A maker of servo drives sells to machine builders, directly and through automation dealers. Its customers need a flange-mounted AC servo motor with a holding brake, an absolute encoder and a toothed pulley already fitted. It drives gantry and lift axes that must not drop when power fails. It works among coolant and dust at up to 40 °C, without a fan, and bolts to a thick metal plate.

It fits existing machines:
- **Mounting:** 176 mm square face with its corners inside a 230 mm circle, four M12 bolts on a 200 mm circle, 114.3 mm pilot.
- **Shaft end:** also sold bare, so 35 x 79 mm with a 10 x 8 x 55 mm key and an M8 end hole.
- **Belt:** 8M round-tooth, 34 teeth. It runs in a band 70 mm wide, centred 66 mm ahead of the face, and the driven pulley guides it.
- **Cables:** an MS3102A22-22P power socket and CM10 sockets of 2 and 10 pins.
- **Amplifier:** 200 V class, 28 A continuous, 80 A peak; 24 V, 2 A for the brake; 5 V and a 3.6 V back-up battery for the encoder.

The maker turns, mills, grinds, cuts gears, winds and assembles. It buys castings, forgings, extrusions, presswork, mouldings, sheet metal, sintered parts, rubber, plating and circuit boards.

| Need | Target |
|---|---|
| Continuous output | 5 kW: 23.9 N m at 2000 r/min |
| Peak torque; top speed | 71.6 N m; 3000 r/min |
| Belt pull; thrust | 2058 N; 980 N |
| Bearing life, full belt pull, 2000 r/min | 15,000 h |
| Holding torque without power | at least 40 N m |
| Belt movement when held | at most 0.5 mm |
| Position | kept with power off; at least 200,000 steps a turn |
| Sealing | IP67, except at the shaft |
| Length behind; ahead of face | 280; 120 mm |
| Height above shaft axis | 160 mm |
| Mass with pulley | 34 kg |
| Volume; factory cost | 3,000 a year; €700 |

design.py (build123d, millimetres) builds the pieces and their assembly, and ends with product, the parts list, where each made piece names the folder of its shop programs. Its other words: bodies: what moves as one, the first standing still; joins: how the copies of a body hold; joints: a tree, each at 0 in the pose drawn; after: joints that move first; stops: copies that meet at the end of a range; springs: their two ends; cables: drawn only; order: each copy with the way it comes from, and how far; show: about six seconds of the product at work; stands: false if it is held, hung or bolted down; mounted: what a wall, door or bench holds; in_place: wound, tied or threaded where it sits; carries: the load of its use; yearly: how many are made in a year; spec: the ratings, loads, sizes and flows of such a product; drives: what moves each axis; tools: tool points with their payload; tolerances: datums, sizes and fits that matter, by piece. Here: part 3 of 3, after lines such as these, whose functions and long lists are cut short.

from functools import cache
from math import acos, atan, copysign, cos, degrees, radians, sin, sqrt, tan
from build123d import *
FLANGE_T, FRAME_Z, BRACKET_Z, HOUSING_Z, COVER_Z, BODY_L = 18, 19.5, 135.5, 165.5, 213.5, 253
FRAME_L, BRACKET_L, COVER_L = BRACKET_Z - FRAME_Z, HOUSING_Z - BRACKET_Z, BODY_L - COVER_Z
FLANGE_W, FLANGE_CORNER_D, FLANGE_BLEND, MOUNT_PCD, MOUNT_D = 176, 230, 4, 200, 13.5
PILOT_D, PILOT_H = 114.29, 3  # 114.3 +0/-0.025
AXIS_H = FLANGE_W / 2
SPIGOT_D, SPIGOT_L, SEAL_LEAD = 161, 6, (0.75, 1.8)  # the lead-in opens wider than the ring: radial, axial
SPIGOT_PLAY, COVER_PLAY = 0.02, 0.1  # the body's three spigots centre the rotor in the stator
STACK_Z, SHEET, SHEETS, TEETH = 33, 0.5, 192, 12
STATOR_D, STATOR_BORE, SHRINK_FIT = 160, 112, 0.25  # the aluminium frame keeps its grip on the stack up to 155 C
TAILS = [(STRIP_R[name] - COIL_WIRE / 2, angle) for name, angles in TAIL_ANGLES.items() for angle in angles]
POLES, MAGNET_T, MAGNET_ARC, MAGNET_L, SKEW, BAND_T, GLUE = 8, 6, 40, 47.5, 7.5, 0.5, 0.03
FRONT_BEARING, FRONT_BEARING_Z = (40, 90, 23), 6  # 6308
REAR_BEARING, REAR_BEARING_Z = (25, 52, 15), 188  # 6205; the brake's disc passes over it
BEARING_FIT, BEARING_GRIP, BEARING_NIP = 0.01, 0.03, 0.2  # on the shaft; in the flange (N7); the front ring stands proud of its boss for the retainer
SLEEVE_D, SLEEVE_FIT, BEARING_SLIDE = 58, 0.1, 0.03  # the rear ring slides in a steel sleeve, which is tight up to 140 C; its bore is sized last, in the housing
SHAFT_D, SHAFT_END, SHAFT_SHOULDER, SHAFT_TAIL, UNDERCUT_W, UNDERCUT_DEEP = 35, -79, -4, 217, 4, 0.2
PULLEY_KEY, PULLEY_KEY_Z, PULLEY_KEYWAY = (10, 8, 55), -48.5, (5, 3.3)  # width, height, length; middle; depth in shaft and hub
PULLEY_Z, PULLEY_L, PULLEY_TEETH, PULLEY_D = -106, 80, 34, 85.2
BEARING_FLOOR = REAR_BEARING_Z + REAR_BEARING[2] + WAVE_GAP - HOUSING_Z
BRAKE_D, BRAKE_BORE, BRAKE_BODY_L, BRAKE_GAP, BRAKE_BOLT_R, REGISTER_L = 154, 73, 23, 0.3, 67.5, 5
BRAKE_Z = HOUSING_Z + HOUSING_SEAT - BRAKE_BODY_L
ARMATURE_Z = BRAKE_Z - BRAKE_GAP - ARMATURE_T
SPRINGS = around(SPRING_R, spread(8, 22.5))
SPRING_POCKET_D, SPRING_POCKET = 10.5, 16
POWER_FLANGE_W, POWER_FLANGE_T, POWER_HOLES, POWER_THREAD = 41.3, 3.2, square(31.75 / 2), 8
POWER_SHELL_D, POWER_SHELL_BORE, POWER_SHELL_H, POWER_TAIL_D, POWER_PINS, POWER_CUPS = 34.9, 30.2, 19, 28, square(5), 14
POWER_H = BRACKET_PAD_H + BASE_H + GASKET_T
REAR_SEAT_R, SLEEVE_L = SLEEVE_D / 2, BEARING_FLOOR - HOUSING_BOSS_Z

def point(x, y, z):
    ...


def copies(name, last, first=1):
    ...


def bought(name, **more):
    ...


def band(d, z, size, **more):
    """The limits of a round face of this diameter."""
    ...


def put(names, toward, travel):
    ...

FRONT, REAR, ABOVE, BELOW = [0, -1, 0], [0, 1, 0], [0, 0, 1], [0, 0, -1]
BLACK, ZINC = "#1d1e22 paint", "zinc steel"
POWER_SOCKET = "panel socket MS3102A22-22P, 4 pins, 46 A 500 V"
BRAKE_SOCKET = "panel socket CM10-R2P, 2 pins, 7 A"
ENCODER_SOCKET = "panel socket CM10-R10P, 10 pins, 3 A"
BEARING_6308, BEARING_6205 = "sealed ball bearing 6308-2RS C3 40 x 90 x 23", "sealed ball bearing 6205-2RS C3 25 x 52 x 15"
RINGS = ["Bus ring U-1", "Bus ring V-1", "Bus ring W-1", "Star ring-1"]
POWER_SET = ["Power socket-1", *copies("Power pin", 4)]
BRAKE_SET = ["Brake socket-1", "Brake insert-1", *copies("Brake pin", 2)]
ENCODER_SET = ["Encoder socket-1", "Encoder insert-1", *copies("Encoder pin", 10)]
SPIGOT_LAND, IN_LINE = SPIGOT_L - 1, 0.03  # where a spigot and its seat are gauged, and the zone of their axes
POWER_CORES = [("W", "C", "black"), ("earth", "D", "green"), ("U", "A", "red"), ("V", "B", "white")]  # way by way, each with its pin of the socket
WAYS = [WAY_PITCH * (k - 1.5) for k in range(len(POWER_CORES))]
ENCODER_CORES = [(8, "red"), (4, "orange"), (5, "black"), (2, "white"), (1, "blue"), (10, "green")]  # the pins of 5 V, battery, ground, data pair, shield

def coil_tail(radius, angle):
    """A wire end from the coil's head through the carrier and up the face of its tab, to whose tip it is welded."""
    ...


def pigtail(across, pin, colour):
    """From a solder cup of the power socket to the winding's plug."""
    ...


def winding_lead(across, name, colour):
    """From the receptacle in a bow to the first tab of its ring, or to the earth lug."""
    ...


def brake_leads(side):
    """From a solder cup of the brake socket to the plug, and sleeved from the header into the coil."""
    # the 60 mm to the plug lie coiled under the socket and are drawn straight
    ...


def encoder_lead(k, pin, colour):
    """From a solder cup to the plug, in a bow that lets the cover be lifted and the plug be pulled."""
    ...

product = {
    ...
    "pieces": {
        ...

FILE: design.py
        "Head resin": bought("clear epoxy casting resin, class F", material="resin", finish="clear", grams=52),
        "Ring resin": bought("clear epoxy casting resin, class F", material="resin", finish="clear", grams=55),
        "Coil potting": bought("epoxy potting resin", material="resin", finish="black plastic", grams=11),
        "Magnet": bought("nickel-plated NdFeB arc magnet N42SH, R54.5 x R48.5 x 47.5", finish="nickel", grams=77),
        "Magnet band": bought("aramid cord band, wound wet in epoxy", material="fabric", finish="#c9a83a plastic", grams=21),  # rigid once it is cured
        "Front bearing outer ring": bought(BEARING_6308, finish="steel", grams=440),
        "Front bearing inner ring": bought(BEARING_6308, finish="steel", grams=195),
        "Rear bearing outer ring": bought(BEARING_6205, finish="steel", grams=88),
        "Rear bearing inner ring": bought(BEARING_6205, finish="steel", grams=42),
        "Wave spring": bought("wave spring washer for a 52 mm bore, 4 waves, 3.5 free, 200 N at 2.0", material="spring steel", flexible=True),
        "Bearing circlip": bought("circlip DIN 471 40 x 1.75", material="spring steel", finish="blackened steel", flexible=True),
        "Hub circlip": bought("circlip DIN 471 35 x 1.5", material="spring steel", finish="blackened steel", flexible=True),
        "Lip seal": bought("rotary shaft lip seal NBR 40 x 60 x 8", material="rubber NBR", finish="black rubber", grams=22),
        "Stator dowel": bought("ISO2338 3x12"),
        "Brake dowel": bought("ISO2338 3x12"),
        "Body O-ring": bought("ORING 155x2", material="rubber NBR"),
        "Cover O-ring": bought("ORING 67x1.5", material="rubber NBR"),
        "Hub key": bought("parallel key DIN 6885 A 8 x 7 x 18", material="steel C45"),
        "Pulley key": bought("parallel key JIS B 1301 10 x 8 x 55", material="steel C45"),
        "Code disc": bought("glass code disc 42 x 14 x 1, chrome pattern", material="glass", finish="chrome", grams=3),

        "Turn magnet": bought("bonded NdFeB ring magnet 19 x 14 x 1.5, two poles on its face", finish="black plastic", grams=1.2),
        "Optical sensor": bought("reflective optical absolute encoder chip with LED, 18 bit, 3.3 V", finish="black plastic", grams=0.1),
        "Board header": bought("board header JST BM06B-SRSS-TB, 6 pins", material="PA6", finish="white plastic", grams=0.2),
        "Lead plug": bought("keyed plug JST SHR-06V-S, 6 pins", material="PA6", finish="white plastic", grams=0.1),
        "Winding receptacle": bought("keyed wire-to-wire power receptacle, 4 ways at 5.7 pitch, 30 A 600 V, for 150 C", material="PPS-GF40", finish="black plastic", grams=6),
        "Winding plug": bought("keyed wire-to-wire power plug, 4 ways at 5.7 pitch, 30 A 600 V, for 150 C", material="PPS-GF40", finish="black plastic", grams=6),
        "Coil header": bought("keyed header, 2 pins at 2 pitch, 2 A", material="PA6", finish="white plastic", grams=0.2),
        "Coil plug": bought("keyed plug, 2 pins at 2 pitch, 2 A", material="PA6", finish="white plastic", grams=0.1),
        "Earth lug": bought("ring terminal M4 for 4 mm2", material="copper", finish="tin", grams=1.5),
        "Power socket": bought(POWER_SOCKET, finish="#26282b paint", grams=45),
        "Power pin": bought(POWER_SOCKET, material="brass C360", finish="silver", grams=3),
        "Brake socket": bought(BRAKE_SOCKET, finish="nickel", grams=12),
        "Brake insert": bought(BRAKE_SOCKET, finish="black plastic", grams=1),
        "Brake pin": bought(BRAKE_SOCKET, material="brass C360", finish="gold", grams=0.2),
        "Encoder socket": bought(ENCODER_SOCKET, finish="nickel", grams=12),
        "Encoder insert": bought(ENCODER_SOCKET, finish="black plastic", grams=1),
        "Encoder pin": bought(ENCODER_SOCKET, material="brass C360", finish="gold", grams=0.1),
        "Power gasket": bought("flange gasket for MS3102 shell 22", material="rubber NBR", finish="black rubber"),
        "Signal gasket": bought("flange gasket for CM10 shells", material="rubber NBR", finish="black rubber"),
        "Lock washer M8": bought("lock washer DIN 7980 M8", material="spring steel", finish=ZINC),
        "Lock washer M5": bought("lock washer DIN 7980 M5", material="spring steel", finish=ZINC),
        "Lock washer M4": bought("lock washer DIN 7980 M4", material="spring steel", finish=ZINC),
        "Bonded seal": bought("bonded seal washer 6.7 x 11 x 1, steel with an NBR lip", material="steel DC01", finish=ZINC),
        "Hub screw": bought("ISO4762 M4x16", material="stainless steel 316"),  # A4-70, which leads none of the brake's stray flux to the turn sensors
        **{name: bought(size, finish=ZINC) for name, size in {
            "Front screw": "ISO4762 M8x25", "Bracket screw": "ISO4762 M8x50", "Housing screw": "ISO4762 M8x80", "End screw": "ISO4762 M8x25",
            "Brake screw": "ISO4762 M6x12", "Base screw": "ISO4762 M5x16", "Plate screw": "ISO4762 M5x16", "Spacer screw": "ISO10642 M5x30",
            "Cover screw": "ISO4762 M4x10", "Earth screw": "ISO4762 M4x8", "Retainer screw": "ISO10642 M4x12",
            "Board screw": "ISO4762 M3x20", "Power socket screw": "ISO4762 M3x10", "Signal socket screw": "ISO7045 M2.5x8"}.items()},
    },
    "bodies": {
        "stator": ["Flange-1"],
        "rotor": ["Shaft-1", "Rotor core-1", *copies("Magnet", 2 * POLES), "Magnet cage-1", "Magnet band-1", "Front bearing inner ring-1", "Rear bearing inner ring-1",
                  "Bearing circlip-1", "Hub key-1", "Brake hub-1", "Hub circlip-1", "Brake disc-1", *copies("Brake lining", 2), "Encoder hub-1", "Code disc-1",
                  "Turn magnet-1", "Hub screw-1", "Pulley key-1", "Pulley-1", "End plate-1", "Lock washer M8-11", "End screw-1", *copies("Plate screw", 3),
                  *copies("Lock washer M5", 7, 5)],
        "armature": ["Armature-1"],
    },
    "joins": [
        # baking varnish bonds the stack, dipping varnish the liners, caps, carrier and rings
        # frame, rotor core, bearing sleeve and pulley are shrunk, not pressed
        *[[f"Lamination-{k}", f"Lamination-{k + 1}", "glue"] for k in range(1, SHEETS)],
        *[[name, "Frame-1", "press"] for name in copies("Lamination", SHEETS)],
        ["Stator dowel-1", "Frame-1", "press"], ["Brake dowel-1", "Magnet body-1", "press"],
        *[[f"Tooth cap-{k}", "Lamination-1" if k <= TEETH else f"Lamination-{SHEETS}", "glue"] for k in range(1, 2 * TEETH + 1)],
        *[[f"Coil-{k}", f"Tooth cap-{k + end}", "tie"] for k in range(1, TEETH + 1) for end in (0, TEETH)],
        *[[f"Slot liner-{k}", f"Coil-{(k + 1) // 2}", "glue"] for k in range(1, 2 * TEETH + 1)],
        *[["Bus carrier-1", name, "glue"] for name in copies("Tooth cap", 2 * TEETH, TEETH + 1) + RINGS + ["Ring resin-1", "Winding receptacle-1"]],
        *[[name, "Coil-1", "glue"] for name in copies("Head resin", 2)],
        ["Rotor core-1", "Shaft-1", "press"], ["Pulley-1", "Shaft-1", "press"],
        *[[name, "Rotor core-1", "glue"] for name in [*copies("Magnet", 2 * POLES), "Magnet cage-1"]],
        *[["Magnet band-1", name, "glue"] for name in copies("Magnet", 2 * POLES)],
        ["Front bearing inner ring-1", "Shaft-1", "press"], ["Rear bearing inner ring-1", "Shaft-1", "press"], ["Lip seal-1", "Flange-1", "press"],
        ["Front bearing outer ring-1", "Flange-1", "press"], ["Bearing sleeve-1", "Brake housing-1", "press"],
        ["Bearing circlip-1", "Shaft-1", "snap"], ["Hub circlip-1", "Shaft-1", "snap"],  # spread with pliers
        *[[name, "Brake disc-1", "glue"] for name in copies("Brake lining", 2)],
        *[[name, "Brake coil-1", "glue"] for name in ("Coil tape-1", "Coil potting-1")],
        *[[name, "Magnet body-1", "glue"] for name in ("Coil potting-1", "Coil header-1")],
        ["Code disc-1", "Encoder hub-1", "glue"], ["Turn magnet-1", "Encoder hub-1", "glue"],
        *[[name, "Encoder board-1", "solder"] for name in [*copies("Optical sensor", 2), "Board header-1"]],
        ["Lead plug-1", "Board header-1", "press"], ["Winding plug-1", "Winding receptacle-1", "press"], ["Coil plug-1", "Coil header-1", "press"],
        ["Brake insert-1", "Brake socket-1", "press"], ["Encoder insert-1", "Encoder socket-1", "press"],
        *[[pin, insert, "press"] for insert, *pins in (POWER_SET, BRAKE_SET[1:], ENCODER_SET[1:]) for pin in pins],
    ],
    # Eight springs press the armature on with 1490 N, which holds 47 N m at a friction of 0.28 and 58 at 0.35; the coil draws it off with 2900 N, and with 1640 when hot at 21.6 V over the widest gap
    "joints": [
        {"name": "brake", "type": "slide", "on": "stator", "moves": "armature", "at": point(0, 0, ARMATURE_Z), "axis": REAR, "range": [0, BRAKE_GAP]},
        {"name": "shaft", "type": "hinge", "on": "stator", "moves": "rotor", "at": point(0, 0, 0), "axis": REAR, "after": {"brake": BRAKE_GAP}},
    ],
    "stops": [{"joint": "brake", "at": 0, "between": ["Armature-1", "Brake lining-2"]},
              {"joint": "brake", "at": BRAKE_GAP, "between": ["Armature-1", "Magnet body-1"]}],
    "springs": [{"copy": f"Brake spring-{k}", "from": ["armature", point(*p, BRAKE_Z - BRAKE_GAP)], "to": ["stator", point(*p, BRAKE_Z + SPRING_POCKET)]}
                for k, p in enumerate(SPRINGS, 1)],
    # Direct drive: 1.0 N m an ampere with the magnets at 100 C; 134 V between the lines at the rated 2000 r/min, and the amplifier weakens the field toward 3000
    "drives": [{"joint": "shaft", "by": ["Coil-1", "Magnet-1"], "rated": 23.9, "peak": 71.6, "speed": 18000, "brake": True}],
    "tools": [{"on": "Pulley-1", "at": point(0, 0, PULLEY_Z + PULLEY_L / 2), "payload_kg": 210}],
    # Supplies, all from outside, through the three sockets:
    #   motor: 200 V class three-phase from the servo amplifier, which holds the fuses and the overload trip; 24 A rated and 72 A peak
    #   its leads: four of 3.3 mm2 from the socket to a keyed plug; from the receptacle three go to the bus rings and one to the earth screw, whose boss is left bare
    #   winding: twelve coils, four in parallel to a phase; each has one tail to its phase ring and one to the star ring, stripped and welded to a tab
    #   brake: 24 V 1.4 A from its own supply, through the amplifier's brake relay and the emergency stop in series, with a surge absorber; two leads to a keyed plug on the magnet body
    #   encoder: 5 V 0.1 A and the 3.6 V battery from the amplifier, with the RS-485 pair and the shield; six cores to the board's header, where a TVS array guards the pair
    #   its battery feeds only the sleeping controller and the two turn sensors, with 11 uA
    "cables": [
        *[pigtail(across, pin, colour) for across, (_, pin, colour) in zip(WAYS, POWER_CORES)],
        *[winding_lead(across, name, colour) for across, (name, _, colour) in zip(WAYS, POWER_CORES)],
        *[coil_tail(*tail) for tail in TAILS],
        *brake_leads(1), *brake_leads(-1),
        *[encoder_lead(k, *core) for k, core in enumerate(ENCODER_CORES)],
    ],
    # The bearings sit on k5 seats, and the rear one slides in a G6 bore
    "tolerances": {
        "Flange": {"features": [band(PILOT_D, -PILOT_H / 2, [-0.015, 0.01]), band(SPIGOT_D - SPIGOT_PLAY, FRAME_Z + SPIGOT_LAND, "js6", position=IN_LINE)]},
        "Frame": {"features": [band(STATOR_D, FRAME_L / 2, "JS7"), *[band(SPIGOT_D, z, "JS6", position=IN_LINE) for z in (SPIGOT_LAND, FRAME_L - SPIGOT_LAND)]]},
        "Rear bracket": {"features": [band(SPIGOT_D - SPIGOT_PLAY, z, "js6", position=IN_LINE) for z in (-SPIGOT_LAND, BRACKET_L + SPIGOT_LAND)]},
        "Brake housing": {"features": [band(SPIGOT_D, SPIGOT_LAND, "JS6"), band(SLEEVE_D, BEARING_FLOOR - SLEEVE_L / 2, "H6")]},
        "Bearing sleeve": {"features": [band(SLEEVE_D + SLEEVE_FIT, SLEEVE_L / 2, "h5"), band(REAR_BEARING[1] + BEARING_SLIDE, SLEEVE_L / 2, [-0.02, 0])]},
        "Lamination": {"features": [band(STATOR_D + SHRINK_FIT, SHEET / 2, [-0.06, 0.06])]},
        "Shaft": {"features": [band(SHAFT_D, PULLEY_KEY_Z, [0, 0.01]), band(FRONT_BEARING[0] + BEARING_FIT, FRONT_BEARING_Z + FRONT_BEARING[2] / 2, [-0.008, 0.003]),
                               band(REAR_BEARING[0] + BEARING_FIT, REAR_BEARING_Z + REAR_BEARING[2] / 2, [-0.008, 0.001])]},
    },
    # The frame goes back to the lathe with the stator in it, and the housing to the grinder with the sleeve in it, before anything else is fitted to them.
    # Screws without a lock washer go in with thread locker. The rotor is balanced and then magnetised before it goes in.
    # The brake is built round a mandrel that centres its disc, and is screwed into its housing on the bench. The rear bearing guides
    # that housing on while the shaft is turned until the spline meshes, and it comes off again the same way.
    # At the final test the encoder's angle to the magnets is measured and written to its memory.
    "order": [
        {"group": "wound stator", "steps": [
            {"put": ["Lamination-1"]}, *[put(name, REAR, 5) for name in copies("Lamination", SHEETS, 2)],
            put(copies("Slot liner", 2 * TEETH), REAR, 100),
            put(copies("Tooth cap", TEETH), FRONT, 10), put(copies("Tooth cap", 2 * TEETH, TEETH + 1), REAR, 10),
            {"put": copies("Coil", TEETH), "in_place": "wound"},
            put("Bus carrier-1", REAR, 10), put(RINGS, REAR, 10), put("Winding receptacle-1", REAR, 10),
            {"put": copies("Head resin", 2), "in_place": "poured"}, {"put": ["Ring resin-1"], "in_place": "poured"}]},
        {"group": "framed stator", "steps": [{"put": ["Frame-1"]}, put("Stator dowel-1", FRONT, 25), put("@wound stator", REAR, 120)]},
        {"group": "magnet rotor", "steps": [
            {"put": ["Shaft-1"]}, put("Rotor core-1", REAR, 190),
            put(copies("Magnet", POLES), REAR, 100), put("Magnet cage-1", REAR, 55), put(copies("Magnet", 2 * POLES, POLES + 1), REAR, 50),
            {"put": ["Magnet band-1"], "in_place": "wound"}]},
        {"group": "bracket", "steps": [
            {"put": ["Rear bracket-1"]}, put("Body O-ring-2", FRONT, 10), put("Body O-ring-3", REAR, 10),
            put("Earth lug-1", FRONT, 30), put("Lock washer M4-5", FRONT, 30), put("Earth screw-1", FRONT, 35)]},
        {"group": "lined disc", "steps": [{"put": ["Brake disc-1"]}, put("Brake lining-1", FRONT, 10), put("Brake lining-2", REAR, 10)]},
        {"group": "taped coil", "steps": [{"put": ["Brake coil-1"]}, {"put": ["Coil tape-1"], "in_place": "wound"}]},
        {"group": "brake unit", "steps": [
            {"put": ["Magnet body-1"]}, put("Brake dowel-1", REAR, 15), put("@taped coil", FRONT, 25), put("Coil header-1", ABOVE, 25),
            {"put": ["Coil potting-1"], "in_place": "poured"},
            put(copies("Brake spring", len(SPRINGS)), FRONT, 25), put(copies("Spacer", 3), FRONT, 20), put("Armature-1", FRONT, 25),
            put("@lined disc", FRONT, 20), put("Counter plate-1", FRONT, 15), put(copies("Spacer screw", 3), FRONT, 35)]},
        {"group": "housed brake", "steps": [
            {"put": ["Brake housing-1"]}, put("Bearing sleeve-1", FRONT, 45), put("Wave spring-1", FRONT, 45), put("Cover O-ring-1", REAR, 10),
            put("@brake unit", FRONT, 50), put(copies("Bonded seal", 4), REAR, 15), put(copies("Brake screw", 4), REAR, 20),
            put("Coil plug-1", ABOVE, 35), put("Signal gasket-1", ABOVE, 10), put(BRAKE_SET, ABOVE, 15), put(copies("Signal socket screw", 4), ABOVE, 15)]},
        {"group": "disc on hub", "steps": [{"put": ["Encoder hub-1"]}, put("Code disc-1", REAR, 10), put("Turn magnet-1", REAR, 10)]},
        {"group": "board", "steps": [{"put": ["Encoder board-1"]}, put(copies("Optical sensor", 2), FRONT, 5), put("Board header-1", REAR, 5)]},
        {"group": "cover", "steps": [
            {"put": ["Encoder cover-1"]}, put("Signal gasket-2", ABOVE, 10), put(ENCODER_SET, ABOVE, 15), put(copies("Signal socket screw", 8, 5), ABOVE, 15)]},
        {"put": ["Flange-1"]},
        put(["Front bearing outer ring-1", "Front bearing inner ring-1"], REAR, 30),
        put("Bearing retainer-1", REAR, 10), put(copies("Retainer screw", 4), REAR, 15), put("Body O-ring-1", REAR, 15),
        put("@magnet rotor", REAR, 120), put("Bearing circlip-1", FRONT, 95), put("Lip seal-1", FRONT, 95),
        put("@framed stator", REAR, 205), put(copies("Lock washer M8", 4), FRONT, 15), put(copies("Front screw", 4), FRONT, 40),
        put("@bracket", REAR, 95), put(copies("Lock washer M8", 6, 5), REAR, 15), put(copies("Bracket screw", 2), REAR, 60),
        put("Base gasket-1", ABOVE, 10), put("Power base-1", ABOVE, 20), put(copies("Seat washer", 4), ABOVE, 10), put(copies("Lock washer M5", 4), ABOVE, 10),
        put(copies("Base screw", 4), ABOVE, 30), put("Power gasket-1", ABOVE, 10),
        put("Winding plug-1", ABOVE, 60), put(POWER_SET, ABOVE, 25), put(copies("Power socket screw", 4), ABOVE, 25),
        {"put": ["Hub key-1"], "path": [[0, 0, -6], [0, 60, 0]]}, put("Brake hub-1", REAR, 65), put("Hub circlip-1", REAR, 45),
        put(["Rear bearing outer ring-1", "Rear bearing inner ring-1"], REAR, 35),
        put("@housed brake", REAR, 65), put(copies("Lock washer M8", 10, 7), REAR, 15), put(copies("Housing screw", 4), REAR, 90),
        put("@disc on hub", REAR, 15), put("Hub screw-1", REAR, 20), put("Board carrier-1", REAR, 20), put("@board", REAR, 10),
        put(copies("Board screw", 3), REAR, 25), put("Lead plug-1", REAR, 10), put("@cover", REAR, 40),
        put(copies("Lock washer M4", 4), REAR, 45), put(copies("Cover screw", 4), REAR, 45),
        put("Pulley key-1", BELOW, 15), put("Pulley-1", FRONT, 60), put("End plate-1", FRONT, 30), put(["Lock washer M8-11", *copies("Lock washer M5", 7, 5)], FRONT, 30),
        put(["End screw-1", *copies("Plate screw", 3)], FRONT, 50),
    ],
    "show": [{"move": {"brake": BRAKE_GAP}, "seconds": 0.4}, {"move": {"shaft": 720}, "seconds": 2.4}, {"move": {"shaft": 630}, "seconds": 0.7},
             {"move": {"shaft": 540}, "seconds": 0.7}, {"move": {"shaft": 0}, "seconds": 1.6}, {"move": {"brake": 0}, "seconds": 0.4}],
    "carries": [{"on": ["Pulley-1"], "newtons": 2058}],
    "stands": False,
    "mounted": ["Flange-1"],
    "spec": {
        "size": [FLANGE_W, BODY_L - PULLEY_Z, AXIS_H + POWER_H + POWER_FLANGE_T + POWER_SHELL_H],
        "grams": 30500,  # the motor's 28 kg and an estimated 2.5 kg of pulley
        "mates": [["Flange-1", "PCD 200"]],
        "volts": 200, "watts": 5000, "ip": 67,  # everywhere but at the shaft
        "loads": [{"joint": "shaft", "newton_metres": 71.6}, {"on": "Pulley-1", "newtons": 980, "way": REAR}],
    },
}
